We need a motorised transfer switch for panel builders who put standby supplies into shops, clinics and pumping stations: three poles, 630 A, 415 V, 50 Hz, positions source 1, off and source 2. It sits closed for months, then has to move when an outside controller closes a contact, and be on the other source within 2 seconds. It must never be able to join the two sources. Design to IEC 60947-6-1, with 12 kV impulse and 14 kA short-time current. The control supply is 220 to 240 V. It must show and report its position with no supply at all. Some customers will add auxiliary contacts later.

It lives indoors in a closed cabinet, in a space 420 wide, 450 high and 380 mm deep, and one fitter has to lift it in, so 16 kg at most. The back plates are already drilled: M8 at 210 x 195 mm, older ones M6 at 210 x 180. Cables and bars come on M12 bolts at 65 mm between phases. Our stock handle has a 10 mm square and is 180 mm long; working by hand should take no more than 120 N, and it must survive someone hauling with 250 N. It has to lock in any position with up to three padlocks, shackles 4 to 8 mm. If the motor or electronics die, a fitter must change them without touching the power cables.

Plan on 8,000 a year at a factory cost under 260 euros. We're a low-voltage switchgear maker. The tool budget is tight, so every big tool has to earn its keep, and assembly is bench work with hand tools and small presses, no robots.

# The design

**What the switch has to survive**

The contacts carry 630 A for months and then must break it at 415 V. The worst hand load is 250 N x 0.18 m = 45 N m on the shaft. Position must hold without power, which rules out anything held in by a coil.

**Design decisions**

1. **Two decks back to back.** A three-pole deck at 65 mm pitch comes out 230 wide and 260 over its terminal tips. Two side by side are 460 wide, over the 420 limit before any drive is added. One above the other they are 520 high, over 450. Back to back they take 201 mm of depth. The drive stands at their front right corner, and the 128 mm motor lies beside the decks, in depth that is already used. Both decks use the same mouldings, one turned over, so each large deck tool makes two pieces per switch.

2. **Sliding bridges, two breaks per pole.** Each pole has a pair of copper bridges, 14 x 7, that slide onto the top and bottom terminals. Open, each end stands 8 mm off, so 16 mm in series. The terminals are 45 x 5 bar: 630/225 = 2.8 A/mm². The 36 x 5 tongue carries 3.5 A/mm². A leaf spring presses each bridge with 60 N, and under fault current the parallel bridges attract and grip harder. Terminals stand 20 mm apart in air, with a pull-out barrier between them.

3. **Springs, not the motor, set the contact speed.** Geared straight to the contacts, the motor turns the shaft at 179 degrees a second; on a 36 mm crank that is at most 112 mm/s, and 8 mm of gap takes 71 ms, over three cycles of arc. A slow hand is worse. So a star cam pushes a roller back against two springs until dead centre at 50 degrees, and the springs throw the shaft on to 90. They give back about (640 + 940)/2 N x 8.2 mm = 6.5 J. The expected speed, about 2.5 m/s, crosses the gap in some 3 ms. Clutch dogs and handle socket each have 90 degrees of play, so the shaft can run ahead of motor or hand. Three steel splitter plates at each break cool the arc.

4. **One crank pin is the interlock.** Two separate actuators would each have to push up to 180 N through 28 mm, and would need a link to keep them apart. Instead one pin passes through two mirrored cam slides. It moves one deck's slide while the other dwells. There is no second actuator to pay for and no shaft angle that closes both decks.

5. **Three spur stages.** Opening is estimated to need 14 N m. A 60:1 worm at half efficiency gives 0.32 x 60 x 0.5 = 9.6 N m, too little. Spur pairs of 12:53, 11:41 and 12:44 make 60.4:1, and 0.32 x 60.4 x 0.88 = 17 N m.

6. **The drive comes off as one block.** Four M5 screws release motor, gears, board and controls; the decks stay wired. The coupling square has one corner cut off, so a new drive goes on only in the position that the switch is in. Steel tubes round the screws carry the clamping force past the plastic.

7. **One knob decides who is in charge.** In automatic, a shutter covers the handle socket. Turning the knob 90 degrees lifts the clutch, opens the shutter and frees the padlock slide. By 5.5 mm of travel the slide has put a bolt through the lock disc and a bar across the socket. The thinnest shackle, 4 mm, holds the slide out 6.75 mm, so it cannot fall back to unlocked. The three holes are 8.5 mm.

8. **Position is read off the shaft.** A flag behind a window and three microswitches wired straight to the report plug need no supply. Three more sensors serve the controller. An opening over the main shaft, with a cam under it, waits for auxiliary switches.

**Materials and making at 8,000 a year**

- Frame, decks, carriers and mechanism cover: BMC, compression moulded. It keeps its shape beside hot copper and resists tracking; a nylon would creep under the screws there. Being stiff, these mouldings also carry the switch without a steel chassis, which keeps the mass down. They need draft; the frame's corner notches, its top opening and the notch for the earth tab run out to its front rim, so its mould needs no slides for them.
- Terminals: cropped from copper bar of full width. Bridges: sawn from round-edged bar. Both are silver plated.
- Plates, cam slides, splitters, lock slide and lock disc: stamped, so flat wherever possible.
- Gears, clutch sleeve, star cam and handle socket: sintered, because teeth, dogs and shaped bores come from the die without cutting. This serves the cost aim.
- Crank with its pin: investment cast in 42CrMo4, the pin hardened and ground. Shafts: turned and milled from quenched and tempered bar.
- Drive housing, gear cover and motor hood: PA6-GF30 V0. Front cover, top cover and barriers: PC V0, whose latches have to bend. All are injection moulded.
- Bought: motor, needle bearing, wrapped bushes, microswitches, plugs, guide rods, inserts and screws.

**Order of assembly**

1. Lay both cam slides in the centre frame. Build shaft, crank, star cam and springs between two steel plates, the front one with its earth bolt, stake the pillars, and screw this unit over the slides.
2. Add the crank guard and auxiliary cam.
3. For each deck: base, splitters, terminals, buffers, loaded carrier, cover.
4. Fit the mechanism cover and the two mounting bars.
5. Build the drive on its housing: motor, gears, gear cover, fork, shaft, clutch, board, lock, shutter, then the front cover.
6. Couple the drive at off with four screws; add supply plug, top cover, signal plugs, labels and barriers.

**Check against the brief**

Steel runs from the cam slides to the handle, so if the mechanism were only insulated, one tracked carrier could make the handle live. It is therefore earthed: a tab of the front plate comes out under the case and takes a cable lug on an M6 bolt, and the snap springs press the main shaft into its bronze bushes with at least 640 N. Before release this earth must be proved by measurement as far as the handle socket, also with fault current, and each deck must hold the 12 kV to earth on its own.

- Space: met. 378 wide, 400 high over the barriers, 344 deep, and 361 with the padlock slide pulled out. Padlocks stand further forward; whether the largest clear the door in the last 19 mm is to be tested.
- Mass, 16 kg: met on estimate, about 14 kg; to be weighed.
- Never both sources: the single pin and its two tracks leave no angle that closes both. But on a welded contact the 250 N haul bends the carrier's BMC arm at 1,420 N x 47 mm / 2,310 mm³ = 29 MPa, and if it broke, the pin could close the other deck. Not shown until the arm is proved under that load, hot and aged; if it fails, it must be thickened and proved again.
- Changeover in 2 s: 180 degrees of shaft plus 90 of play at 179 a second is 1.5 s, some 1.7 s with the motor voltage 10% low, and about 1.2 s as the springs throw the shaft ahead, before relay time. To be tested.
- Hand force, 120 N: 14/0.18 = 78 N on the estimated torque. To be tested.
- 250 N on the handle: about 230 MPa shear in the 9.8 mm coupling square, 270 MPa bending at the root of the drive shaft's two fingers (2,560 N on each, 3.4 mm up) and bending in the crank pin of 75 MPa at its stops, or about 300 MPa if a rear contact has welded (1,570 N, 9.6 mm from the crank). To be proved by a torque test.
- 12 kV, 14 kA, temperature rise and breaking tests to the standard: to be tested.
- Control supply, 220 to 240 V: designed for 208 to 277 V, but the standard's 85% of 220 V is 187 V. The board must be laid out for that too; the motor's chopper needs a bench test.
- Back plate (9 mm holes at 210 x 195, 7.5 mm at 210 x 180), M12 terminals (13 mm holes), 65 mm pitch and handle square (10.1 mm socket): met. Padlocks: three 8.5 mm holes take 8 mm shackles; their room to the door is open.
- Position without supply (flag and microswitches), drive exchange with the cables left on (four screws, three plugs): met. Auxiliary contacts: opening and cam are drawn; the switch block and its fixing must still be designed.
- Cost, 260 euros: not costed; to be done before tools are ordered. Shared deck tools, one actuator and sintered gears serve it.

Still open: beside the key slot the tongue narrows to 25 x 5, or 5.0 A/mm² if it carried everything; the bridges run alongside and share the current, but it is the place to watch in the heating test; if it runs too hot, the slot and the base's key in it must be narrowed. The torque margin, 17 against 14 N m, is thin; opening after months closed must be measured, and a stronger motor fitted if it falls short. Only one pole of the control supply is fused, so a line-to-line supply needs two-pole protection upstream or a second fuse on the board; the buyer must say which supplies occur.

design.py (build123d, millimetres) builds the pieces and their assembly, and ends with product, the parts list, where each made piece names the folder of its shop programs. Its other words: bodies: what moves as one, the first standing still; joins: how the copies of a body hold; joints: a tree, each at 0 in the pose drawn; after: joints that move first; stops: copies that meet at the end of a range; loops: pins that close a linkage; couples: gears, screws, belts and cables; followers: pushed along until they touch; springs: their two ends; order: each copy with the way it comes from, and how far; show: about six seconds of the product at work; stands: false if it is held, hung or bolted down; mounted: what a wall, door or bench holds; along: threaded on before the wire is fixed; pushed: stays until it is moved on; bends: pressed aside as the other moves; yearly: how many are made in a year; spec: the ratings, loads, sizes and flows of such a product; drives: what moves each axis; tools: tool points with their payload; harnesses: wires and cables with their ends, holds and runs, cut to length. Part 1 of 5:

FILE: design.py
"""Motorised changeover switch, three poles, 630 A, I-0-II; drawn at 0, in automatic mode."""
import math

from build123d import *


# Pieces are drawn as seen from the front: x to the right, y up, z toward the viewer.
CENTRE_HEIGHT = 200  # main shaft above the tips of the lower barriers
DRAFT, DEEP_DRAFT, SHUT_OFF = 0.5, 1, 3  # the last in notches and windows, where the mould's halves shut on each other
BOSS_ROOT, QUENCH_ROOT = 0.8, 0.5  # inside radii of moulded and of hardened pieces
WALL_ROOT, WALL_CORNER = 1.5, 2  # half of a floor of 3, and of a wall of 4
PLAY = 0.2  # round moulded and stamped pieces
STEEL_PRESS, PLASTIC_PRESS = 0.03, 0.04  # holes that grip a dowel pin
SIDES = (1, -1)
LARGE_PILOT, LARGE_CLEAR = 4.4, 5.3  # holes in BMC for 4.8 thread-cutting screws: with its draft the pilot is 4.3 half way down the thread
SMALL_PILOT, SMALL_CLEAR = 2.4, 3.3  # holes for 2.9 tapping screws

# Switch deck: from the middle pole, in the terminals' middle plane
DECK_OFFSET = 68.5  # from the plane between the decks
POLE_PITCH = 65
POLES = (-POLE_PITCH, 0, POLE_PITCH)
DECK_LEFT, DECK_RIGHT, DECK_TOP = -117.5, 112.5, 80
DECK_BACK, DECK_SEAM, DECK_FACE = -37.5, 8, 32
DECK_WALL, DECK_SKIN = 4, 3
DECK_FLOOR, DECK_ROOF = DECK_BACK + DECK_SKIN, DECK_FACE - DECK_SKIN
CORNER = 20  # the notch behind each corner flange
SKIRT, SKIRT_TOP = 3, 55  # the cover's end walls lap over the base
ROOM_LEFT, ROOM_RIGHT = -110, 105
ROOM_TOP = DECK_TOP - CORNER - DECK_WALL
FIXING_X, FIXING_Y = (DECK_LEFT + CORNER / 2, DECK_RIGHT - CORNER / 2), DECK_TOP - CORNER / 2
FIXINGS = [(x, s * FIXING_Y) for x in FIXING_X for s in SIDES]
FIXING_HOLE, FIXING_BOSS, FIXING_BOSS_HEIGHT = 7, 16.5, 1.5
SHROUD_HOLES = [(x, s * FIXING_Y) for x in (-88.5, 84) for s in SIDES]
WELLS = [(x, s * FIXING_Y) for x in POLES for s in SIDES]
WELL, WELL_SEAT, WELL_TUBE, WELL_INSERT = 14, 5, 19, 17
SHROUD_HOLE, SHROUD_HOLE_FLOOR = 7.8, 16
WELL_SPIGOT, SPIGOT_END = 8.8, -14  # sleeves the screw, for 14 of creepage to the terminal
SHROUD_RAIL, RAIL_FRONT, RAIL_BACK, RAIL_STEP, RAIL_TOP = 88.5, 20.5, -23.5, 84.5, 89.5
SHROUD_WIDE, SHROUD_HIGH, SHROUD_GROOVE = 7, 5, (1.5, 2.2, 2.5)  # the groove takes a terminal shroud: deep, high, and past the seam
BASE_NOTCH = (75, 84)  # for a screwdriver, at the centre frame
PARTITIONS = [x + 25 for x in POLES[:2]]
PARTITION_LAP = 5
GLAND_LONG, GLAND_HALF = 13, 19.5  # where the carrier passes a partition; longer than its pockets, so that no arc gas gets by
VENT_X, VENT_FLOOR = (10.5, 22), -12  # arc gas passes under each terminal into two cooling rooms
SLIT_WIDE, SLIT_DEEP = 6, 1.2  # and leaves them along the terminal, away from the operator
COVER_CORING = ((-100, -78), (78, 95))
BASE_SCREWS = [(x, s * 50.2) for x in (-98, 76) for s in SIDES]
BASE_PILOT, BASE_PILOT_HIGH = 9, 1.5  # locates each base on the centre frame
DECK_LABEL = (-116, 96, -51, -3.5)
SOURCE_LABEL_X, SOURCE_LABEL = 77.5, (19, 47)
LABEL_THICK = 0.1

# Contacts: x from the pole's middle
TERMINAL_WIDE, TERMINAL_THICK, TERMINAL_TIP = 45, 5, 130
TERMINAL_POCKET = 46.3  # wide at the seam; it narrows to 0.1 a side round the terminal
LUG_HOLE, LUG_EDGE = 13, 20  # bar end or cable lug M12
KEY_SLOT, KEY_RADIUS, KEY_PLAY, PEDESTAL_END = (10.5, 17.5, 26, 34), 1.5, 0.1, 26  # in the tongue, 48 from the outer wall: 40 N m on the lug puts 830 N on the base's key
SPIGOT_HOLE = 9.4  # the key and the outer wall stop the terminal before it meets the spigot
TONGUE_WIDE, TONGUE_TIP, SHOULDER = 36, 21, 60.5  # 180 mm2, about as beside the spigot and in a pair of bridges: 3.5 A/mm2
TONGUE_EDGE = TERMINAL_WIDE / 2 - TONGUE_WIDE
HORN, HORN_START = 4, 29  # the arcing horn stands so far ahead of the running contact, makes first and breaks last
LEAD_IN, LEAD_IN_ANGLE, LEAD_IN_LONG = 1.1, 10, 17
BRIDGE_WIDE, BRIDGE_LONG, BRIDGE_THICK, BRIDGE_EDGE = 14, 72, 7, 1
OPEN_GAP, STROKE, WIPE_LIFT = 8, 28, 0.7
BRIDGE_X = TONGUE_EDGE - OPEN_GAP - BRIDGE_WIDE / 2
BRIDGE_REST = TERMINAL_THICK / 2 - WIPE_LIFT
LEAF_WIDE, LEAF_THICK, LEAF_BOW, LEAF_FREE = 13, 0.6, 3.6, 4  # bent 4 degrees further than it sits: 60 N when closed
LEAF_CROWN, LEAF_SPAN, LEAF_LONG, LEAF_BEND = 9, 42, 48, 5
PIP, PIP_HIGH, PIP_SEAT, DRILL_POINT = 3, 1.5, 1.8, 118  # locates bridge and leaf
CARRIER_HALF, CARRIER_FRONT, CARRIER_BACK, RUNWAY = 16, 16, -20, (8, 12)  # the wall behind the windows carries the arm's moment
WINDOW_ROOT = 0.7  # the corners of the bridges' windows
POCKETS, POCKET_PITCH, POCKET_LONG, POCKET_HALF, POCKET_FLOOR = 4, 11.7, 8.5, 11, 3  # in the carrier, between two poles
BUFFER_THICK, BUFFER_WIDE, BUFFER_LONG, OVERRUN = 6, 32, 40, 2.5  # the thrown carrier sinks 2 into it
BUFFER_WINDOW, BUFFER_ROOT = (17, 30), 2.5  # the window keeps the blow off the middle of the end wall; the radius is at both ends of the seat
GUSSET_KNEE, GUSSET_BEND, GUSSET_SILL = 12, 8, 12  # two gussets tie each end wall to the floor, clear of the bridges; a sill joins each to its runway
BUFFERS_X, BUFFER_Z = (ROOM_LEFT, ROOM_RIGHT - BUFFER_THICK), (CARRIER_FRONT + CARRIER_BACK) / 2
ARM_X, ARM_WIDE, ARM_THICK, TENON_WIDE = -50, 34, 12, 22  # bears 1.4 kN, the hand's pull on a welded contact
ARM_HAUNCH, ARM_ROOT = 14, 5  # its root radii, on the side that this pull stretches and on the other
ARM_SLOT = (ARM_X - ARM_WIDE / 2 - OVERRUN, ARM_X + ARM_WIDE / 2 + STROKE + OVERRUN, -ARM_THICK / 2 - 1, ARM_THICK / 2 + 1)
OPENING_X, OPENING_Z, OPENING_PILOT, OPENING_LUG = (8, 62), CARRIER_BACK - 6.3, 22, 5
OPENING_SPRING = {"wire": 1, "outer": 12, "active_coils": 18, "free_length": 84, "fitted_length": OPENING_X[1] - OPENING_X[0]}
SPLITTERS_X, SPLITTER_Y, SPLITTER_THICK, SPLITTER_HALF, SPLITTER_SEAT = (-15.5, -18, -20.5), (27, 53), 1, 16.5, 14  # in the open gap
SPLITTER_TAB, SPLITTER_TIP, FUNNEL, FUNNEL_DEEP = 9, 22.5, 1.4, 3  # the cover's funnels catch a tab that stands 1.5 off its place
SPLITTER_MOUTH, SPLITTER_KNEE, SPLITTER_ROOT = 12.5, 38.5, 42  # the bridges' ends pass through it, 3 clear

# Phase barrier: z as on the front deck
BARRIERS_X = (-POLE_PITCH / 2, POLE_PITCH / 2)
BARRIER_THICK, BARRIER_FRONT, BARRIER_NECK, BARRIER_BACK = 2.5, 49.5, 16, -40.5
BARRIER_KNEES = (102.5, 133)
BARRIER_STEP = 2 * DECK_OFFSET + DECK_SEAM + RAIL_BACK  # from the front row to the rear row
DOVETAIL, DOVETAIL_HIGH = 7, 3.5
EJECTOR_MARKS = {11: [*((x, y) for x in (40.5, -32.5) for y in (58, 84.5, 111)), (3.5, 111)], 7: [(24.5, 38.5), (7, 14), (-32.5, 31.5)]}  # by diameter
LATCH_Y, LATCH_THICK, LATCH_LONG, LATCH_SLOT, BARB, BARB_LONG = (5.2, 8.2), 1.7, 10, 1.2, 0.8, 3

# Mounting bar: from its back
BAR_WIDE, BAR_THICK, FOOT_THICK, FOOT_TIP = 18.5, 14, 8, 111.5
FOOT_HOLES = ((97.5, 9), (90, 7.5))  # M8 at 195 centres, M6 at 180
FOOT_WIDE, FOOT_FLANGE, FOOT_RIBS, BAR_END = 21, 3.5, (88.5, 102.5), 84.5
BAR_BOLT_SEAT, BAR_WALL, BAR_RIB, BAR_POCKETS, BAR_POCKET_PITCH = 10, 3, 1.4, 3, 21

# Mechanism: from the main shaft, in the plane between the decks
SHAFT_X = 137
FRAME_HALF = DECK_OFFSET + DECK_BACK
CASE_RIGHT, CASE_TOP, CASE_FRONT = 47, 50, 121
EAR_THICK, NOTCH_RADIUS = 6, 12  # at the centre frame's corners
HATCH = (-3, 27.5, -3, 52)  # opening for auxiliary switches: x and z
HATCH_INSERT = (-3.5, 32)  # witness lines of the mould's insert beside it
GUARD_RADII, GUARD_STEP, GUARD_WALL = (46.7, 43.3), 21, 2  # the stepped drum under that opening
GUARD_FOOT, GUARD_SCREW, GUARD_SCREWS = 2.5, 3, [(3, 14), (24, 14)]
GUARD_FRONT, GUARD_RIBS = HATCH[3] + 3, ((11, 40), (21, 35))  # ribs bar the way past its front end: x and lower edge
LEVER_SLOT = (8, 18, 38, 50)  # in the drum, for the auxiliary switches' plungers: x and z
AUX_Z, AUX_TRACK, AUX_RADII, AUX_ANGLE, AUX_DWELL, AUX_FOOT = 44, 6, (11, 16), 73, 15, 45  # their cam lets go 30 degrees before the contacts part
AUX_PIN, AUX_PIN_LONG = 3, 20
THROW = 90  # dead centre is at 50 degrees; past it the snap springs alone close the contacts at 64, or part them at 13
CRANK_RADIUS, CRANK_PIN, CRANK_PIN_END, TRACK, TRACK_WALL = 36, 8, -4, 8.4, 10
CLOSING_WALL = ((45, 0), (THROW, STROKE))  # the shaft's angle and the carrier's travel
OPENING_WALL = ((43, STROKE), (14, 12), (0, 0))  # the contacts stay fully home until the springs are past dead centre
RELIEF_WALL = ((-THROW, 0), (0, -OVERRUN - 0.5), (CLOSING_WALL[0][0] - 5, -OVERRUN))  # clears the pin while the carrier is in its buffer and the shaft swings past 0
STRIKER_FACE, STRIKER_DEEP, STRIKER_TAPER, STRIKER_PRESS, STRIKER_PAST = 15, 5, 1 / 4, 0.09, 1  # its face ends so far past the pin's last touch
SLIDE_THICK, SLIDE_GAP, SLIDE_HALF, TAIL_HALF, TAIL_END = 3, 0.1, 45, 15, -208
RUNWAY_END, TAIL_GUIDES, TAIL_GUIDE_LONG = SHAFT_X + CASE_RIGHT - 2, (-184, -119), 36
SLIDE_RUNWAYS = ((DECK_LEFT + 2, RUNWAY_END, 11.5, 15.5), (SHAFT_X - 45, SHAFT_X + 27, 23, 27), (SHAFT_X - 65, RUNWAY_END, 41, CASE_TOP - 2))  # the middle runway backs the rear striker
PLATE_THICK, REAR_PLATE_Z, FRONT_PLATE_Z, PLATE_LEFT = 3, 3.5, 27.5, -125
PLATES_APART = FRONT_PLATE_Z - REAR_PLATE_Z - PLATE_THICK
PILLAR_PAIRS, PILLAR_EDGE = ((-84, 33), (19, 23)), 10.2
PILLARS = [(x, s * y) for x, y in PILLAR_PAIRS for s in SIDES]
PILLAR, PILLAR_SPIGOT, PILLAR_HEAD = 10, 6, 8
EARTH_AT, EARTH_EYE, EARTH_HOLE = (33, -63), 8, 6.6  # for M6, where a socket spanner passes under the drive and beside its plugs
EARTH_TAB, EARTH_SIGN = (15, PILLAR_PAIRS[1][0] + PILLAR_EDGE), 20.5  # x of the tab's two edges, and of the sign on it
PLATE_SCREWS = [(-105, s * 35) for s in SIDES]
PLATE_PEGS, PLATE_PEG, CASE_BOSS = [(36, 0), (-90, 17.5)], 4.5, 16.5  # the pegs locate the snap mechanism in the centre frame
CASE_SCREWS = [(37, s * 12) for s in SIDES]
INSERT, INSERT_LONG, INSERT_BOSS = 6.9, 9.5, 16  # brass inserts M5 for the drive
TORQUE_PEGS, TORQUE_PEG = [(0, s * 38) for s in SIDES], 6  # on the drive's back; they take its reaction
CASE_SCREW_SEAT, CASE_RIBS = -3.5, (-14, 32)
FLANGE_SCREWS = [(-31, s * 26) for s in SIDES]
FLANGE_BACK, FLANGE_LEFT, FLANGE_SEAT = DECK_OFFSET + DECK_FACE, -39, 108
REAR_JOURNAL, FRONT_JOURNAL, BUSH_WALL, BUSH_FLANGE, BUSH_PRESS = 10, 14, 2, 1.4, 0.04
HUB_BORE, HUB_FLATS, SQUARE, SQUARE_PILOT = 16, 12, 10, 10.3
JOURNAL_PLAY, HUB_PLAY, SHAFT_COLLAR, COLLAR_THICK = 0.06, 0.04, 20, 1.5
SQUARE_START, SHAFT_END, CENTRE_HOLE, COUPLING_PLAY = CASE_FRONT - 8, CASE_FRONT + 19, 3, 0.2
MASTER_FLAT = 5.3  # one corner of the coupling square is cut to this, so the drive fits only in the position that the switch is in
CRANK_Z, CRANK_THICK, CRANK_HUB, CRANK_BOSS, CRANK_EYE, PIN_ROOT, STAR_Z, STAR_THICK = 8, 6, 28, 26, 15, 1.2, 17.5, 7
# Half the star cam, as radius and angle from the valley of 0: the springs give 6 to 8 N m on its opening flank, 10 to 12 on its closing flank
STAR_FLANKS = ((14.4, 0), (18, 25), (22.2, 50.6), (18.4, 65), (12.3, 85))
CREST_RADIUS, VALLEY_RADIUS, ROLLER, ROLLER_PIN_LONG = 2.5, 4, 14, 12
NEEDLE_BEARING_BORE = 6  # shaft diameter, inside the needles
NEEDLE_BEARING_OD = 10  # outside diameter, once pressed in
NEEDLE_BEARING_L = 8  # width
NEEDLE_BEARING_NEEDLE = 1.5  # needle diameter
NEEDLE_BEARING_N = 12  # needles
NEEDLE_BEARING_WALL = 0.5  # cup wall
ROLLER_PIN, ROLLER_BORE, ROLLER_WIDE, CUP_PRESS = NEEDLE_BEARING_BORE, NEEDLE_BEARING_OD, NEEDLE_BEARING_L, 0.015  # drawn cup needle bearing HK0608
ROLLER_X, SNAP_TRAVEL = -22, (-1.8, 7.3)  # at 0; from there to beyond I or II, and over a crest
ROLLER_Z = STAR_Z + (STAR_THICK - ROLLER_WIDE) / 2
SNAP_KEY, SNAP_HEAD, SNAP_SEAT_X, SEAT_THICK = 8, 40, -114, 4
SEAT_PLAY = 0.4  # in the plates' slots, for strip that is 0.2 over; the springs hold the seat on the far side
SNAP_SPRING = {"wire": 3, "outer": 19, "active_coils": 11, "free_length": 71, "fitted_length": ROLLER_X - SNAP_HEAD - SNAP_SEAT_X}  # 320 to 470 N, 900 MPa at most
SNAP_ROD, SNAP_ROD_LONG, SNAP_ROD_Y, SEAT_TENON = 10, 70, 14, 24
SNAP_Z = FRONT_PLATE_Z - PLATES_APART / 2
SNAP_NECK, SNAP_NOSE, SNAP_BLOCK = 14, 6, 13
ROLLER_SLOT = (-8, ROLLER_Z - SNAP_Z - PLAY, ROLLER_Z + ROLLER_WIDE - SNAP_Z + PLAY)  # its floor and its two cheeks

# Drive: from the main shaft, on the housing's back
DRIVE_LEFT, DRIVE_RIGHT, DRIVE_BOTTOM, DRIVE_TOP = -82, 122.5, -54, 50.5
DRIVE_WALL, RIM_WALL, WING_X, WING_BACK, DRIVE_RIM = 3, 2.6, -39, 35, 78
RIGHT_RIM, RIM_TABS = 75, (23.5, 34)
DRIVE_ROOT, DRIVE_CORNER = 1, 1.2  # inside radii at the floors, and between walls, ribs and columns
COVER_WALL, COVER_FACE, PANEL_FACE, PAD_FACE, COLUMN_FACE, RECESS_FACE, COVER_BLEND = 2.5, 84, 94, 97, 100, 92, 0.8
COLUMN_LEFT, COLUMN_RIGHT, PANEL_RIGHT, PANEL_BOTTOM, PANEL_TOP = -18, 23, 118, -49, 50
PAD_LEFT, PAD_TOP, BAND_TOP, BAND_BOTTOM = 92, 25.5, -17.5, -30
WINDOW, SOCKET_WELL = (-12.5, 12.5, 16.5, 36), 25
WING_LABEL, COLUMN_LABEL, BLANK = (-79.5, -19, -17.5, 17), (-16, 21, -47, -19), (-61.5, -39.5, 28.5, 43.5)
LABEL_RECESS, ENGRAVING, BLANK_SEAM = 0.3, 0.4, 0.6
DRIVE_SCREWS = [(sx * 30, sy * 43) for sx in SIDES for sy in SIDES]
DRIVE_SCREW_SEAT, SCREW_WELL, DRIVE_COLUMN, DRIVE_COLUMN_TOP, DRIVE_SPIGOT = 77, 14.4, 12.2, 74.5, 28
SPACER, SPACER_WALL = 7, 0.8  # steel tubes from the screws' heads to the inserts carry the preload
SPACER_PRESS, SPACER_RIB, SPACER_GRIP = 0.1, 0.5, 12  # each is pressed into four ribs, which crush before they can split the column
UPPER_HOOKS_X, LOWER_HOOKS_X = (44, 109), (-72, 109)  # keep the front cover on while the drive's screws are out
HOOK_WIDE, HOOK_THICK, HOOK_INSET, HOOK_CATCH, HOOK_NOSE, HOOK_BARB = 8, 1.5, 3, 66, 3.5, 1.2  # each bends 1, a strain of 2%
LID_LEFT, LID_HIGH, CORD_NOTCH = -21, 15.5, 9
LID_MIDDLE, LID_HALF = (LID_LEFT + DRIVE_RIGHT + 0.5) / 2, (DRIVE_RIGHT + 0.5 - LID_LEFT) / 2
LID_HOOKS = ((LID_HALF - 6.7, (33.5, 45), 4.3), (54.2, (4.5, 10), 3.6))  # x from the middle, z, and the window over the barb
PRY_NOTCH, KEYHOLE_Z, KEYHOLE_RADII, KEYHOLE_TAIL, WARNING_AT, WARNING_RADII = (43, 53), 52.5, (7, 4.8), 18, (23, 24.5), (11.5, 9)
LAMPS, LIGHT_PIPE, LAMP_Z = [(114, 12), (114, -9)], 3, PAD_FACE - 1.5
LAMP_SLEEVE_END, LAMP_COLLAR, LAMP_FOOT, LAMP_ROOM = 85, (4.2, 2), (7, 3.6, 3.5), (4, 1.5)
MOTOR_X, MOTOR_FACE, MOTOR, MOTOR_LONG = 84, -8, 63, 128
MOTOR_PLATE = (40, -3, -30)  # its rating plate: half the angle, and both ends from the face
MOTOR_SHAFT, MOTOR_FLAT, MOTOR_BOSS, MOTOR_CIRCLE, HOOD_SPIGOT = 6, 5.4, 25, 50, 30
HOOD_LEFT, HOOD_RIGHT, HOOD_BOTTOM, HOOD_TOP, HOOD_BACK = 48, 121.3, -40, 49, -40
DUCT_LEFT, DUCT_BACK, DUCT_BOTTOM, DUCT_WALL = 100, -123, (23, 28.5), 2.2
DUCT_CORNER = 7  # inside, beside the motor
HOOD_WALL, HOOD_WINDOW = 3, (-27, MOTOR_FACE - 1, -17.5, 17.5)  # the window, in z and y, shows the motor's plate
HOOD_SCREWS = [(55, 41), (94, 42), (55, -33), (114, -33)]
LEAD_WAY, GROMMET_HOLE, GROMMET_BORE = (111, 38), 10, 6  # the motor leads pass here

# Gear train: module, pinion teeth, wheel teeth
FIRST_STAGE, SECOND_STAGE, THIRD_STAGE = (1, 12, 53), (1.25, 11, 41), (1.5, 12, 44)
PROFILE_SHIFT, BACKLASH, FIRST_AXLE_ANGLE, AXLE, AXLE_GROUND = 0.3, 0.1, 211, 6, 5.985  # the axles are f7, for their wrapped bushes
MESH_ROOM, PINION_STOP = 0.15, 4.4  # the first mesh stands this much wide, for the play of the motor's two spigots
PINION_Z, FIRST_Z, SECOND_Z, OUTPUT_Z, OUTPUT_WIDE = 4, 6.5, 12, 21, 10
FIRST_END, SECOND_END = OUTPUT_Z - 1, OUTPUT_Z + OUTPUT_WIDE + 0.5
FIRST_AXLE_Z, FIRST_AXLE_LONG, SECOND_AXLE_Z, SECOND_AXLE_LONG, AXLE_BOSS, AXLE_CHAMFER = -3, 28, 3, 32, 9.6, 0.2
LINER_WALL, GEAR_BUSH_LONG, HUB_BUSH_LONG = 1, 6, 15  # wrapped bushes, ISO 3547
GEAR_COVER_Z, GEAR_COVER_THICK, GEAR_COVER_EDGES = 33, 3, (-20, 118, -48, 44)
GEAR_COVER_FACE = GEAR_COVER_Z + GEAR_COVER_THICK
AXLE_SHOULDERS = FIRST_AXLE_Z + FIRST_AXLE_LONG - GEAR_COVER_Z, SECOND_AXLE_Z + SECOND_AXLE_LONG - GEAR_COVER_Z  # in the gear cover: they keep the axles in their seats
GEAR_COVER_SCREWS = [(-13, 40), (-13, -41), (84, 39), (92, -42)]
MOTOR_TORQUE, MOTOR_STALL, MOTOR_RPM, GEAR_EFFICIENCY = 0.32, 0.6, 1800, 0.88  # the stall at the 1.1 A to which the board's chopper limits it

# Clutch, selector and lock
DRIVE_SHAFT, DRIVE_HEAD, DRIVE_FLATS, DRIVE_SHAFT_ENDS, GEAR_HUB = 18, 22, 19, (-7, 76.5), 26
SOCKET, SOCKET_PLAY, SOCKET_Z, SOCKET_FLOOR, FINGER, HANDLE_PLAY = 17.5, 0.15, 60, 3, 9, 90  # the handle's socket turns freely so far between the shaft's two fingers
CLUTCH_Z, DOG_HIGH, DOG_ANGLE, DOG_PLAY, CLUTCH_LIFT, CLUTCH_SEAT = 39.5, 3, 45, 90, 4, 6.5
SLEEVE_STEPS, SLEEVE_PLAY = ((42, 3.5), (32, CLUTCH_SEAT), (26.6, 16)), 0.1  # flange, spring seat and hub: diameter and height
SLEEVE_BEVEL, SLEEVE_LAND = (2.2, 1.8), 0.3  # lets the fork's ramps lift it near its middle
CAM_Z, CAM_RADIUS, CAM_WALL, CAM_FLOOR = 48, 18.6, 1.8, 67
LOBE_DWELL, LOBE_FEET, LOBE_THICK, LOBE_WINDOW = 5, (-38, 29), 1.2, (16.2, 23.4)
SHELF_Z, SHELF_THICK, SHELF_RADIUS, SHELF_HALF, SHELF_RAMP = 57, 3, 28.5, 77, (3.8, 2.2)  # a sensor is pressed within 83 degrees of the shelf's middle
DISC_Z, FLAG_Z, CIRCLIP_Z = 69, 71, 74
LOCK_DISC, FLAG, FLAG_FIELD, FIELD_RADIUS = 85, 64, 10, 26
DISC_WINDOWS, DISC_SPOKE = (15, 31), 8  # radii, behind the flag; a lighter disc strikes the shaft's fingers less hard at I and II
BUSH_SEAT, DRIVE_BUSH_LONG = (DRIVE_SHAFT + 2, -3, OUTPUT_Z), 22  # diameter, H7, and both ends
HEAD_Z, REAR_CIRCLIP_Z, CIRCLIP_GROOVE = CLUTCH_Z + DOG_HIGH + PLAY, -5.3, (0.5, 1.3)  # grooves to DIN 471: deep and wide
CLUTCH_SPRING = {"wire": 1.5, "outer": 31, "active_coils": 3, "free_length": 30, "fitted_length": CAM_FLOOR - CLUTCH_Z - CLUTCH_SEAT}
FORK_Z, FORK_THICK, FORK_GUIDES, FORK_POST = GEAR_COVER_FACE + 0.1, 3, (40, 80), (64, 72.6)
FORK_FINGER = (74, 75.3, 7, 10.2)  # presses the mode switch's lever home, and gives way beyond that
FORK_HALF, FORK_GAP, FORK_TINES, FORK_RAMP, RAMP_GAP, FORK_GUIDE, POST_HALF = 20, 13.6, (2, 33.5), (5.5, 21, 28), 17.5, 6, 11.4
SHUTTER_Z, SHUTTER_THICK, SHUTTER_FINGER, SHUTTER_HALF, SHUTTER_HOLE, SHUTTER_EAR = 77, 1.5, (79, 85), 12, 16, (75, 90, 21)
SHUTTER_SCREWS = [(sum(FORK_POST) / 2, s * 6.5) for s in SIDES]
SELECTOR_Z, SELECTOR_RADIUS, SELECTOR_ARM, SELECTOR_PIN, STOP_RADIUS = 81.5, 17, 13, 6, 11.5
SELECTOR_TURN, STOP_HALF = 90, 4
SHUTTER_TRAVEL = 2 * SELECTOR_ARM * math.sin(math.radians(SELECTOR_TURN / 2))
DETENT_LONG, DETENT_WIDE, DETENT_THICK, DETENT_Z, DETENT_PRELOAD = 46, 8, 0.5, 83, 0.6
DETENT_SLOT = 1.2  # lets the leaf's ends rock, so that it bends as a freely supported beam
DETENT_NOSE, DETENT_BEND, NOTCH_ROOT, NOTCH_ANGLE = 2.8, 2, 15.3, 35  # the leaf's V, and the notches that it drops into
LOCK_Z, LOCK_TRAVEL, BOLT_RADIUS, BOLT_ANGLE, LOCK_BOLT, LOCK_ROD_AT, LOCK_ROD = 49, 17, 39, -41, 6, (56, -24), 4
LOCK_ROD_Z, LOCK_ROD_LONG = 39, 55
SOCKET_BAR_Z, SOCKET_BAR_THICK, SOCKET_BAR_WIDE, SOCKET_BAR_SWING = SHUTTER_Z + SHUTTER_THICK + 0.5, 1.5, 8, 15
SOCKET_BAR_PATH, SOCKET_BAR_HUB, NOSE_AT, NOSE = [LOCK_ROD_AT, (38, -12.5), (22, -12.5), (10, -17.5), (-12, -17.5)], 11, (53, -38), 5
KEEPER_WIDE, KEEPER_THICK, KEEPER_BORE, DISC_NOTCH = 12, 2, LOCK_BOLT + 0.5, LOCK_BOLT + 1.6
KEEPER_Z = DRIVE_COLUMN_TOP - KEEPER_THICK

# Knob and padlock slide
KNOB_X, KNOB_Y, KNOB, KNOB_STEM, KNOB_FLATS = 73.5, 1.5, 28.5, 10, 7
DIAL = (28, 106, 66, 1.2)  # radius, start, sweep and width
KNOB_HIGH, POINTER, POINTER_HIGH, POINTER_CROWN = 5.5, (-5, 5, -16.5, 22), 12.5, 110
LOCK_Y, LOCK_THICK, LOCK_LEFT, LOCK_RIGHT = -38.5, 2, 41, 95.5
GRIP, GRIP_BODY, GRIP_FACE = (39, 68.5, -47, -31), (41, 65), 107
TANG, GRIP_PIN, GRIP_PIN_LONG, GRIP_PIN_Z = (43, 63), 2, 10, 98
SHACKLE_HOLE, SHACKLES_X, SHACKLE_Z = 8.5, (62, 74.5, 87), 85  # pulled out, the holes stand 0.75 clear of the band; a shackle of 4 holds the slide out 6.75
LOCKED_AT = 5.5  # by this travel the bolt is in the keeper and the bar is across the socket
LUG_RIGHT, LUG_Y, BOLT_SHANK, BOLT_TIP, BOLT_POINT = 70, (-32.5, -18.5), 4, DISC_Z - LOCK_Z - 0.6, 0.8  # no shackle hole comes out unless the bolt is in the disc
LOCK_SPRING = {"wire": 0.6, "outer": 7, "active_coils": 12, "free_length": 40, "fitted_length": SOCKET_BAR_Z - LOCK_Z - LOCK_THICK}

# Control board and plugs
BOARD_Z, BOARD_THICK = 45.4, 1.6
BOARD_LEFT, BOARD_RIGHT, BOARD_BOTTOM, BOARD_TOP, BOARD_BORE = -78.3, 118.5, -50.3, 46.5, 45
LEAD_CORNER, TIE_POST = (101, 29), (103.5, 107.5, 27.5, 31)  # left free for the motor leads
BOARD_FACE = BOARD_Z + BOARD_THICK
WING_BOARD_SCREWS, COVER_BOARD_SCREWS = [(-73, 40), (-73, -44)], [(45, 41), (45, -44), (112, 24), (112, -24)]
SIGNAL_PLUGS_X, SIGNAL_WAYS, SIGNAL_PITCH, PLUG_END = (-51.5, 8.5), 6, 5, -71
SIGNAL_CODE, REPORT_CODE, CODE_WIDE, CODE_HIGH = (1, 5), (2, 6), 1.4, 1.2  # poles with a coding rib, so that neither plug enters the other's header
SUPPLY_PLUG_X, SUPPLY_WAYS, SUPPLY_PITCH, SUPPLY_PLUG_LONG = 76, 3, 7.5, 13  # under the top cover
HEADER_DEEP, HEADER_HIGH, HEADER_WALL, HEADER_PINS, PIN_HOLE, PLUG_WINDOW = 12, 8.6, 1, 10, 1.4, 13
HEADER_PIN, PLUG_NOSE = 1, 8
SWITCH_PLUNGER_X, SWITCH_TOP, SWITCH_THICK, SWITCH_RADIUS, SWITCH_ANGLE, MODE_SWITCH_X = -2.5, 7.3, 6.4, 33.8, 135, 83
LEVER_HINGE, LEVER_LONG, LEVER_WIDE, LEVER_ROLLER, ROLLER_RISE = (-8.6, 7.6), 16, 3.6, 4.8, 3.4
LEVER_SLOPE, LEVER_TRAVEL, LEVER_PRESS = 12.5, 13, 12.5  # degrees; it switches at 8.5, give or take 3, and is pressed down to its case
SENSOR_RADIUS, SENSOR_CASE, SENSOR_HIGH, SENSOR_PINS, PLUNGER = 26, (-3.6, 9.7, -2.7, 2.7), 8.8, [(x, 0) for x in (-1, 3, 7)], 2.4
PLUNGER_FREE, PLUNGER_TRAVEL = 11.8, 2.8  # above the board; it switches after 0.5
SWITCH_PINS = [(x, -5) for x in (-8, 0.8, 8)]


def polar(radius, angle, centre=(0, 0)):
    return (centre[0] + radius * math.cos(math.radians(angle)), centre[1] + radius * math.sin(math.radians(angle)))


def row(count, pitch):
    return [(k - (count - 1) / 2) * pitch for k in range(count)]


def bearing(start, end):
    return math.degrees(math.atan2(end[1] - start[1], end[0] - start[0]))


def centres(stage):
    return stage[0] * (stage[1] + stage[2]) / 2


def ratio(stage):
    return stage[2] / stage[1]


def meshed(stage, wheel_at, wheel_angle, pinion_at):
    """The angle of a pinion whose teeth stand in the wheel's gaps."""
    line = bearing(wheel_at, pinion_at)
    return (line + 180 + 180 / stage[1] + (line - wheel_angle) * ratio(stage)) % (360 / stage[1])


MOTOR_AT, KNOB_AT = (MOTOR_X, 0), (KNOB_X, KNOB_Y)
FIRST_AXLE = polar(centres(FIRST_STAGE) + MESH_ROOM, FIRST_AXLE_ANGLE, MOTOR_AT)
AXLE_REACH = math.hypot(*FIRST_AXLE)
AXLE_SPREAD = math.degrees(math.acos((centres(THIRD_STAGE) ** 2 + AXLE_REACH**2 - centres(SECOND_STAGE) ** 2) / (2 * centres(THIRD_STAGE) * AXLE_REACH)))
SECOND_AXLE = polar(centres(THIRD_STAGE), bearing((0, 0), FIRST_AXLE) + AXLE_SPREAD)
OUTPUT_ANGLE = DOG_PLAY / 2 - 1  # the dogs lie at one end of their pockets
SECOND_ANGLE = meshed(THIRD_STAGE, (0, 0), OUTPUT_ANGLE, SECOND_AXLE)
FIRST_ANGLE = meshed(SECOND_STAGE, SECOND_AXLE, SECOND_ANGLE, FIRST_AXLE)
PINION_ANGLE = meshed(FIRST_STAGE, FIRST_AXLE, FIRST_ANGLE, MOTOR_AT)
MOTOR_HOLES = [polar(MOTOR_CIRCLE / 2, 45 + 90 * k) for k in range(4)]
MOTOR_SCREWS = [(MOTOR_X + x, y) for x, y in MOTOR_HOLES]
BOLT_AT = polar(BOLT_RADIUS, BOLT_ANGLE)
SELECTOR_PIN_AT = polar(SELECTOR_ARM, 90 - SELECTOR_TURN / 2, KNOB_AT)
NOSE_PULLED = polar(math.dist(LOCK_ROD_AT, NOSE_AT), bearing(LOCK_ROD_AT, NOSE_AT) - SOCKET_BAR_SWING, LOCK_ROD_AT)
NOTCH_SEAT = NOTCH_ROOT + (DETENT_BEND + DETENT_THICK) / math.cos(math.radians(NOTCH_ANGLE))  # of the centre of the leaf's nose
DETENT_Y = KNOB_Y + NOTCH_SEAT - DETENT_PRELOAD - (DETENT_BEND + DETENT_THICK / 2) * math.sqrt(2) + DETENT_NOSE
# Sensors that tell the controller 0, I, II and on which side of 0 the shaft stands, and how far each plunger is pressed
SENSOR_PLACES = [Rot(0, 0, 180 + turn) * Pos(SENSOR_RADIUS, 0) * Rot(0, 0, 90) for turn in (0, THROW, -THROW)]
PLUNGERS_PRESSED = (BOARD_FACE + PLUNGER_FREE - SHELF_Z, 0, 0)
# Microswitches that report 0, I and II, the mode switch, and how far each lever is pressed
SWITCH_SPOTS = [*((SWITCH_RADIUS, SWITCH_ANGLE + turn) for turn in (0, THROW, -THROW)), (MODE_SWITCH_X, 0)]
SWITCH_PLACES = [Pos(*polar(radius, angle)) * Rot(0, 0, angle + 90) * Pos(-SWITCH_PLUNGER_X, 0) for radius, angle in SWITCH_SPOTS]
LEVERS_PRESSED = (LEVER_PRESS, 0, 0, LEVER_PRESS)
LEVER_PLACES = [place * Pos(*LEVER_HINGE, SWITCH_THICK / 2) * Rot(0, 0, LEVER_SLOPE - pressed) for place, pressed in zip(SWITCH_PLACES, LEVERS_PRESSED)]
ROLLER_ON_LOBE = tuple((LEVER_PLACES[0] * Pos(LEVER_LONG, ROLLER_RISE)).position)[:2]
LOBE_RADIUS, LOBE_ANGLE = math.hypot(*ROLLER_ON_LOBE) - LEVER_ROLLER / 2, bearing((0, 0), ROLLER_ON_LOBE)
SIGNAL_PLACES = [Pos(x, BOARD_BOTTOM) for x in SIGNAL_PLUGS_X]
SUPPLY_PLACE = Pos(SUPPLY_PLUG_X, BOARD_TOP) * Rot(0, 0, 180)
HEADERS = [*((place, SIGNAL_WAYS, SIGNAL_PITCH) for place in SIGNAL_PLACES), (SUPPLY_PLACE, SUPPLY_WAYS, SUPPLY_PITCH)]
PIN_PLACES = [place * Pos(x, 0) for place, ways, pitch in HEADERS for x in row(ways, pitch)]

CUT = Mode.SUBTRACT
UPWARD = Plane(origin=(0, 0, 0), x_dir=(0, 0, 1), z_dir=(0, 1, 0))  # sketch in z and x, grow along y
LEFTWARD = Plane(origin=(0, 0, 0), x_dir=(0, 0, 1), z_dir=(-1, 0, 0))  # sketch in z and y, grow along -x


# Features, for use inside BuildPart. A draft makes the section shrink from start to end; a blend rounds the edges at the end.
def rise(sketch, start, end, draft=0, mode=Mode.ADD, plane=Plane.XY, blend=0):
    solid = extrude(sketch, abs(end - start), dir=(0, 0, 1), mode=Mode.PRIVATE)
    if draft:
        solid = solid.solid().draft(solid.faces().filter_by(Plane.XY, reverse=True), Plane.XY, draft)
    if blend:
        solid = solid.solid().fillet(blend, solid.edges().group_by(Axis.Z)[-1])
    add(plane.offset(start).location * (solid if end > start else solid.mirror(Plane.XY)), mode=mode)


def oblong(x0, x1, y0, y1, radius=0):
    with BuildSketch() as sketch:
        with Locations(((x0 + x1) / 2, (y0 + y1) / 2)):
            Rectangle(abs(x1 - x0), abs(y1 - y0))
        if radius:
            fillet(sketch.vertices(), radius)
    return sketch.sketch


def outline(corners, radius=0):
    """A polygon; a third number on a corner is its own radius."""
    with BuildSketch() as sketch:
        with BuildLine():
            Polyline([corner[:2] for corner in corners], close=True)
        make_face()
        for x, y, *own in corners:
            if size := own[0] if own else radius:
                fillet(sketch.vertices().sort_by_distance((x, y, 0))[0], size)
    return sketch.sketch


def both_halves(upper):
    """The corners of an outline that is symmetric about the x axis."""
    return upper + [(x, -y, *own) for x, y, *own in reversed(upper)]


def block(x0, x1, y0, y1, start, end, radius=0, draft=0, mode=Mode.ADD, plane=Plane.XY, blend=0):
    rise(oblong(x0, x1, y0, y1, radius), start, end, draft, mode, plane, blend)


def posts(places, diameter, start, end, draft=0, mode=Mode.ADD, plane=Plane.XY, blend=0):
    long, standing = abs(end - start), (Align.CENTER, Align.CENTER, Align.MIN)
    with BuildPart(mode=Mode.PRIVATE) as post:
        if draft:
            Cone(diameter / 2, diameter / 2 - long * math.tan(math.radians(draft)), long, align=standing)
        else:
            Cylinder(diameter / 2, long, align=standing)
        if blend:
            fillet(post.edges().sort_by(Axis.Z)[-1], blend)
    add([plane.location * Pos(x, y, start) * Rot(0 if end > start else 180, 0, 0) * post.solid() for x, y in places], mode=mode)


def holes(places, diameter, start, end, draft=0, plane=Plane.XY, blend=0):
    posts(places, diameter, start, end, draft, CUT, plane, blend)


def turned(profile, mode=Mode.ADD):
    """Revolves corners of radius and height about z."""
    revolve(Plane.XZ * outline(profile), Axis.Z, mode=mode)


def bosses(places, diameter, start, end, draft=DRAFT):
    """Drafted posts whose roots are rounded into the wall at start."""
    radius, long, skirt = diameter / 2, abs(end - start), diameter / 2 + BOSS_ROOT + 0.1
    with BuildPart(mode=Mode.PRIVATE) as boss:
        turned([(0, -0.1), (skirt, -0.1), (skirt, 0), (radius, 0, BOSS_ROOT), (radius - long * math.tan(math.radians(draft)), long), (0, long)])
    add([Pos(x, y, start) * Rot(0 if end > start else 180, 0, 0) * boss.solid() for x, y in places])


def rooted(sketch, start, end, draft=DRAFT):
    """A drafted rib or well whose root is rounded into the wall at start."""
    with BuildPart(mode=Mode.PRIVATE) as rib:
        rise(offset(sketch, BOSS_ROOT + 0.1, kind=Kind.INTERSECTION, mode=Mode.PRIVATE), start, start - math.copysign(0.1, end - start))
        rise(sketch, start, end, draft)
        fillet(inside_corners(rib.part).filter_by(on_level(start)), BOSS_ROOT)
    add(rib.part)


def inside_corners(part, least=6):
    """The edges where two faces meet in an inside corner that turns by so many degrees or more."""
    met, corners = {}, ShapeList()
    for face in part.faces():
        for edge in face.edges():
            normal = face.normal_at(edge @ 0.5)
            if met.setdefault(edge, normal).cross(normal).dot(edge % 0.5) > math.sin(math.radians(least)):
                corners.append(edge)
    return corners


def upright(edge):
    return abs((edge % 0.5).Z) > 0.9


def on_level(*levels):
    return lambda edge: any(abs((edge @ 0.5).Z - z) < 0.001 for z in levels)


def hexagon(across):
    with BuildSketch() as sketch:
        RegularPolygon(across / 2, 6, major_radius=False)
    return sketch.sketch


def two_flats(diameter, across, radius=0):
    with BuildSketch() as sketch:
        Circle(diameter / 2)
        Rectangle(2 * diameter, across, mode=Mode.INTERSECT)
        if radius:
            fillet([corner for corner in sketch.vertices() if abs(corner.Y) > across / 4], radius)
    return sketch.sketch


def arc_slot(radius, start, sweep, wide):
    with BuildSketch() as sketch:
        with BuildLine(mode=Mode.PRIVATE):
            path = CenterArc((0, 0), radius, start, sweep)
        SlotArc(path, wide)
    return sketch.sketch


def sector(inner, outer, start, end):
    """Part of a ring, between two radii and two angles."""
    with BuildSketch() as sketch:
        with BuildLine():
            for radius in (inner, outer):
                CenterArc((0, 0), radius, start, end - start)
            for angle in (start, end):
                Line(polar(inner, angle), polar(outer, angle))
        make_face()
    return sketch.sketch


def dogs(inner, outer, angle, radius=0):
    """Two ring sectors, left and right of the axis."""
    with BuildSketch() as sketch:
        for middle in (0, 180):
            Polygon((0, 0), *(polar(outer, middle + a) for a in row(3, angle / 2)), align=None)
        Circle(outer / 2, mode=Mode.INTERSECT)
        Circle(inner / 2, mode=CUT)
        if radius:
            fillet(sketch.vertices().sort_by_distance((0, 0, 0))[-4:], radius)
    return sketch.sketch


def dog_pockets():
    """Wider than the dogs, so that the snap springs can throw the shaft ahead of the motor, and let it swing past 0, without a blow to the gears."""
    return dogs(SQUARE, GEAR_HUB + 1.6, DOG_ANGLE + DOG_PLAY, 0.8)


def toothed(module, teeth, shift):
    """Involute teeth of 20 degrees with round roots, two arcs to a flank, one tooth on +x."""
    pressure = math.radians(20)
    pitch = module * teeth / 2
    base, tip, root = pitch * math.cos(pressure), pitch + module * (1 + shift), pitch - module * (1.25 - shift)
    thick = module * (math.pi / 2 + 2 * shift * math.tan(pressure) - BACKLASH / 2)

    def half(radius):
        roll = math.acos(min(base / radius, 1))
        return math.degrees(thick / (2 * pitch) + math.tan(pressure) - pressure - math.tan(roll) + roll)

    neck = root + module / 4
    foot = max(base, neck)
    radii = [foot + (tip - foot) * part for part in (0, 0.12, 0.3, 0.65, 1)]
    with BuildSketch() as sketch:
        with BuildLine():
            edges = []
            for k in range(teeth):
                middle, step = 360 * k / teeth, 360 / teeth
                for s in SIDES:
                    flank = [polar(r, middle + s * half(r)) for r in radii]
                    edges += [Edge.make_three_point_arc(*flank[:3]), Edge.make_three_point_arc(*flank[2:])]
                    if foot > neck:
                        edges.append(Edge.make_line(polar(neck, middle + s * half(foot)), polar(foot, middle + s * half(foot))))
                edges.append(Edge.make_three_point_arc(*(polar(tip, middle + s * half(tip)) for s in (-1, 0, 1))))
                edges.append(Edge.make_three_point_arc(*(polar(r, middle + a) for r, a in ((neck, half(foot)), (root, step / 2), (neck, step - half(foot))))))
            add(edges)
        make_face()
    return sketch.sketch


def pinion_of(stage):
    return toothed(stage[0], stage[1], PROFILE_SHIFT)


def wheel_of(stage):
    return toothed(stage[0], stage[2], -PROFILE_SHIFT)


AXIS = [(0, 0)]


# ---- Switch decks
def shroud_groove():
    outer = SHROUD_RAIL + SHROUD_WIDE
    return outer - SHROUD_GROOVE[0], outer + 1, DECK_TOP - 2, DECK_TOP + SHROUD_GROOVE[1]

def deck_rails(end):
    """The barriers' dovetail rails and the shroud blocks on the deck's top, from the seam to an end."""
    slit, foot, root = BARRIER_THICK / 2 + 0.1, DOVETAIL / 2 + 0.1, DECK_TOP - 1
    fin = [(slit + BARB, RAIL_TOP), (slit + BARB, RAIL_STEP), (slit, RAIL_STEP)] if end > DECK_SEAM else [(slit, RAIL_TOP)]  # the cover lets the barbs pass
    rail = [(foot, root), (7.7, root), (9, RAIL_STEP), (5.2, RAIL_STEP), (4.5, RAIL_TOP), *fin, (slit, DECK_TOP + DOVETAIL_HIGH), (foot, DECK_TOP + 0.6)]
    with BuildPart() as rails:
        rise(outline([(BARRIERS_X[1] + x, y) for x, y in rail]), DECK_SEAM, end, DRAFT)
        if end > DECK_SEAM:
            nose = [(end + 1, RAIL_STEP - 0.2), (end - 2.5, RAIL_STEP - 0.2), (end - 6.5, RAIL_TOP + 1), (end + 1, RAIL_TOP + 1)]
            rise(outline(nose), 0, -POLE_PITCH, mode=CUT, plane=LEFTWARD)
        mirror(about=Plane.YZ.offset(BARRIERS_X[1]))
        outer, top, (neck, _, _, lip) = SHROUD_RAIL + SHROUD_WIDE, DECK_TOP + SHROUD_HIGH, shroud_groove()
        if end > DECK_SEAM:
            rise(outline([(SHROUD_RAIL, root), (neck, root), (neck, lip), (outer, lip), (outer, top), (SHROUD_RAIL, top)]), DECK_SEAM, end, DRAFT)
        else:
            block(SHROUD_RAIL, outer, root, top, DECK_SEAM, 0, draft=DRAFT)
            block(*shroud_groove(), DECK_SEAM, DECK_SEAM - SHROUD_GROOVE[2], draft=SHUT_OFF, mode=CUT)
            block(SHROUD_RAIL + 0.2, SHROUD_RAIL + 2.7, root + 0.1, top - 0.1, 0, end - 3, draft=DRAFT)
        mirror(about=Plane.YZ)
    return rails.part


def splitter_slot(x, low, high, room=PLAY / 2):
    return x - SPLITTER_THICK / 2 - room, x + SPLITTER_THICK / 2 + room, low - room, high + room


def splitter_tab(outer):
    return (SPLITTER_Y[1] - SPLITTER_TAB, SPLITTER_Y[1]) if outer else (SPLITTER_Y[0], SPLITTER_Y[0] + SPLITTER_TAB)


def splitter_seat():
    """Three splitter plates stand upright in its grooves, each with a tab in a deep pocket."""
    with BuildPart() as seat:
        block(SPLITTERS_X[-1] - 2.5, SPLITTERS_X[0] + 2.5, SPLITTER_Y[0] - 2, ROOM_TOP + 1, DECK_FLOOR, -SPLITTER_SEAT, draft=DRAFT)
        for k, x in enumerate(SPLITTERS_X):
            for span, floor in ((SPLITTER_Y, SPLITTER_HALF), (splitter_tab(outer=k == 1), SPLITTER_TIP + PLAY)):
                block(*splitter_slot(x, *span, 0.12), -SPLITTER_SEAT, -floor, draft=DRAFT, mode=CUT)
    return seat.part


def splitter_guide():
    """Gathers the plates' other tabs as the cover comes down. The middle plate stands the other way up, which leaves room for wide funnels."""
    face, flare = SPLITTER_HALF + PLAY, math.degrees(math.atan(FUNNEL / FUNNEL_DEEP))
    with BuildPart() as guide:
        block(SPLITTERS_X[-1] - 3.3, SPLITTERS_X[0] + 3.3, SPLITTER_ROOT - 1, ROOM_TOP + 1, DECK_ROOF, face, draft=DRAFT)
        block(SPLITTERS_X[1] - 3.5, SPLITTERS_X[1] + 3.5, SPLITTER_Y[0] - 3, SPLITTER_ROOT, DECK_ROOF, face, draft=DRAFT)
        for k, x in enumerate(SPLITTERS_X):
            span = splitter_tab(outer=k != 1)
            block(*splitter_slot(x, *span, 0.12), face, SPLITTER_TIP + 2 * PLAY, draft=DRAFT, mode=CUT)
            block(*splitter_slot(x, *span, FUNNEL + 0.12), face, face + FUNNEL_DEEP + PLAY, draft=flare, mode=CUT)
    return guide.part


def rooms(left, right, partitions, low, high, end):
    walls = [left - DECK_WALL / 2, *partitions, right + DECK_WALL / 2]
    for start, stop in zip(walls, walls[1:]):
        block(start + DECK_WALL / 2, stop - DECK_WALL / 2, low, high, DECK_SEAM, end, 2, DRAFT, CUT, blend=0.8)


def gusset(wall, inward, end, runway):
    knee, face = math.copysign(GUSSET_KNEE, end), wall + inward * BUFFER_THICK
    back, toe = wall - inward, face + inward * abs(end - knee)
    with BuildPart() as rib:
        block(back, toe, CARRIER_HALF + PLAY, GLAND_HALF, end, DECK_SEAM, draft=DRAFT)
        side = [(end, back), (DECK_SEAM, back), (DECK_SEAM, face - inward * PLAY), (knee, face, GUSSET_BEND), (end, toe)]
        rise(outline(side), 0, ROOM_TOP, mode=Mode.INTERSECT, plane=UPWARD)
        block(back, wall + inward * GUSSET_SILL, RUNWAY[0] + 1, GLAND_HALF - 1, end, runway, draft=DRAFT)
    return rib.part


def pole_chambers(end, runway):
    """Three chambers, and through them the carrier's runway, with a gland at each partition and a buffer's seat between two gussets at each end."""
    rooms(ROOM_LEFT, ROOM_RIGHT, PARTITIONS, -ROOM_TOP, ROOM_TOP, end)
    block(ROOM_LEFT - 1, ROOM_RIGHT + 1, *RUNWAY, end, runway, draft=DRAFT)
    for x in PARTITIONS:
        block(x + DECK_WALL / 2 - GLAND_LONG, x, -GLAND_HALF, GLAND_HALF, end, DECK_SEAM, draft=DRAFT)
    add([gusset(wall, inward, end, runway) for wall, inward in zip((ROOM_LEFT, ROOM_RIGHT), SIDES)])
    root = BUFFER_Z + math.copysign(BUFFER_LONG / 2 + BUFFER_ROOT - PLAY, end)
    room = abs(root - DECK_SEAM) * math.tan(math.radians(DRAFT))
    for x in BUFFERS_X:
        block(x - room, x + BUFFER_THICK + room, -BUFFER_WIDE / 2 - room, BUFFER_WIDE / 2 + room, DECK_SEAM, root, draft=DRAFT, mode=CUT, blend=BUFFER_ROOT)


def mirror_upper_half():
    split(bisect_by=Plane.ZX)
    mirror(about=Plane.XZ)


def terminal_pocket():
    """A terminal's way out through the base's walls, with the two slits under it."""
    half, bed = TERMINAL_WIDE / 2, -TERMINAL_THICK / 2
    with BuildPart() as pocket:
        block(-TERMINAL_POCKET / 2, TERMINAL_POCKET / 2, ROOM_TOP - 2, DECK_TOP + 1, DECK_SEAM, bed, draft=SHUT_OFF)
        for s in SIDES:
            block(s * (half - SLIT_WIDE), s * half, DECK_TOP - DECK_WALL - 3, DECK_TOP + PLAY, bed, bed - SLIT_DEEP, draft=SHUT_OFF)
    return pocket.part


def make_deck_base():
    pocket, notch, runway, bed = terminal_pocket(), DECK_TOP - CORNER, CARRIER_BACK - PLAY / 2, -TERMINAL_THICK / 2
    with BuildPart() as base:
        block(DECK_LEFT, DECK_RIGHT, -DECK_TOP, DECK_TOP, DECK_SEAM, DECK_BACK, 1.5, DRAFT)
        for x, out in ((DECK_LEFT, -1), (DECK_RIGHT, 1)):
            block(x - out * (CORNER + 0.3), x + out * 2, notch - 0.3, DECK_TOP + 2, DECK_BACK, 0, 1.5, DRAFT, CUT)
            block(x - out * (SKIRT + 0.5), x + out * 2, -SKIRT_TOP - 0.5, SKIRT_TOP + 0.5, DECK_BACK, DECK_SEAM, draft=DRAFT, mode=CUT)
        block(*BASE_NOTCH, DECK_TOP - 1, DECK_TOP + 1, DECK_BACK, DECK_FLOOR, draft=DRAFT, mode=CUT)
        # Pole chambers, cooling rooms and terminal pockets
        pole_chambers(DECK_FLOOR, runway)
        for x in PARTITIONS:
            block(x - DECK_WALL / 2, x - 0.1, 2 - ROOM_TOP, ROOM_TOP - 2, DECK_SEAM, DECK_SEAM + PARTITION_LAP, draft=DRAFT)
            block(x - GLAND_LONG, x + 4, -CARRIER_HALF - 0.45, CARRIER_HALF + 0.45, DECK_SEAM + PARTITION_LAP, runway, draft=DRAFT, mode=CUT)
        rooms(DECK_LEFT + CORNER + DECK_WALL, DECK_RIGHT - CORNER - DECK_WALL, BARRIERS_X, notch, DECK_TOP - DECK_WALL, DECK_FLOOR)
        for x in POLES:
            add(Pos(x, 0) * pocket, mode=CUT)
            block(x - DECK_WALL, x + DECK_WALL, notch - 1, FIXING_Y, DECK_FLOOR, bed, draft=DRAFT)
            for s in SIDES:
                block(x + s * VENT_X[0], x + s * VENT_X[1], ROOM_TOP - 1, notch + 1, bed, VENT_FLOOR, draft=DRAFT, mode=CUT)
        block(*ARM_SLOT, CARRIER_BACK, DECK_BACK, draft=DRAFT, mode=CUT)
        dam = ARM_SLOT[0] - ARM_ROOT  # with the runways and the carrier it shuts the arm's slot off from the chambers
        block(dam - DECK_WALL, dam, -RUNWAY[0] - 1, RUNWAY[0] + 1, DECK_FLOOR, runway, draft=DRAFT)
        channel = OPENING_SPRING["outer"] / 2 + 0.3  # guides the opening spring beyond the carrier's pilot
        mouth, end = OPENING_X[0] + STROKE + OVERRUN + 0.5, OPENING_X[1] + DECK_WALL
        block(PARTITIONS[1] - GLAND_LONG, mouth, -RUNWAY[0], RUNWAY[0], runway, DECK_FLOOR, draft=DRAFT, mode=CUT)
        block(mouth, OPENING_X[1] + 1, channel, RUNWAY[0] + 1, DECK_FLOOR, runway, draft=DRAFT)
        block(mouth, OPENING_X[1] + 1, -2, 2, DECK_FLOOR, OPENING_Z - channel + 0.2, draft=DRAFT)
        block(OPENING_X[1] - 0.1, end, -RUNWAY[0] - 1, RUNWAY[0] + 1, DECK_FLOOR, runway, draft=DRAFT)
        # Each tongue lies over a key on a pedestal; a rib braces that between the splitters' seat and the next wall
        left, right, low, high = KEY_SLOT
        for x, wall in zip(POLES, [*PARTITIONS, ROOM_RIGHT + 1]):
            block(x + left - PLAY, x + PEDESTAL_END, low - PLAY, high + PLAY, DECK_FLOOR, bed, KEY_RADIUS, DRAFT)
            block(x + left + KEY_PLAY, x + right - KEY_PLAY, low + KEY_PLAY, high - KEY_PLAY, bed, -bed, KEY_RADIUS, DRAFT, blend=0.8)
            block(x + SPLITTERS_X[0] + 2, wall, (low + high - DECK_SKIN) / 2, (low + high + DECK_SKIN) / 2, DECK_FLOOR, -SPLITTER_SEAT - 1, draft=DRAFT)
        posts(WELLS[::2], WELL_TUBE, DECK_FLOOR, bed, DRAFT)
        holes(WELLS[::2], WELL_SPIGOT + PLAY, bed, SPIGOT_END - 0.3, DRAFT)
        holes(WELLS[::2], LARGE_PILOT, SPIGOT_END - 0.3, SPIGOT_END - 16, DRAFT)
        posts(BASE_SCREWS[::2], BASE_PILOT, DECK_BACK, DECK_BACK - BASE_PILOT_HIGH, 5)
        holes(BASE_SCREWS[::2], LARGE_CLEAR, DECK_FLOOR, DECK_BACK - BASE_PILOT_HIGH, DRAFT)
        holes(FIXINGS, FIXING_HOLE, DECK_SEAM, 0, DRAFT)
        seat = splitter_seat()
        add([Pos(x, 0) * seat for x in POLES] + [deck_rails(RAIL_BACK)])
        mirror_upper_half()
    return base.part
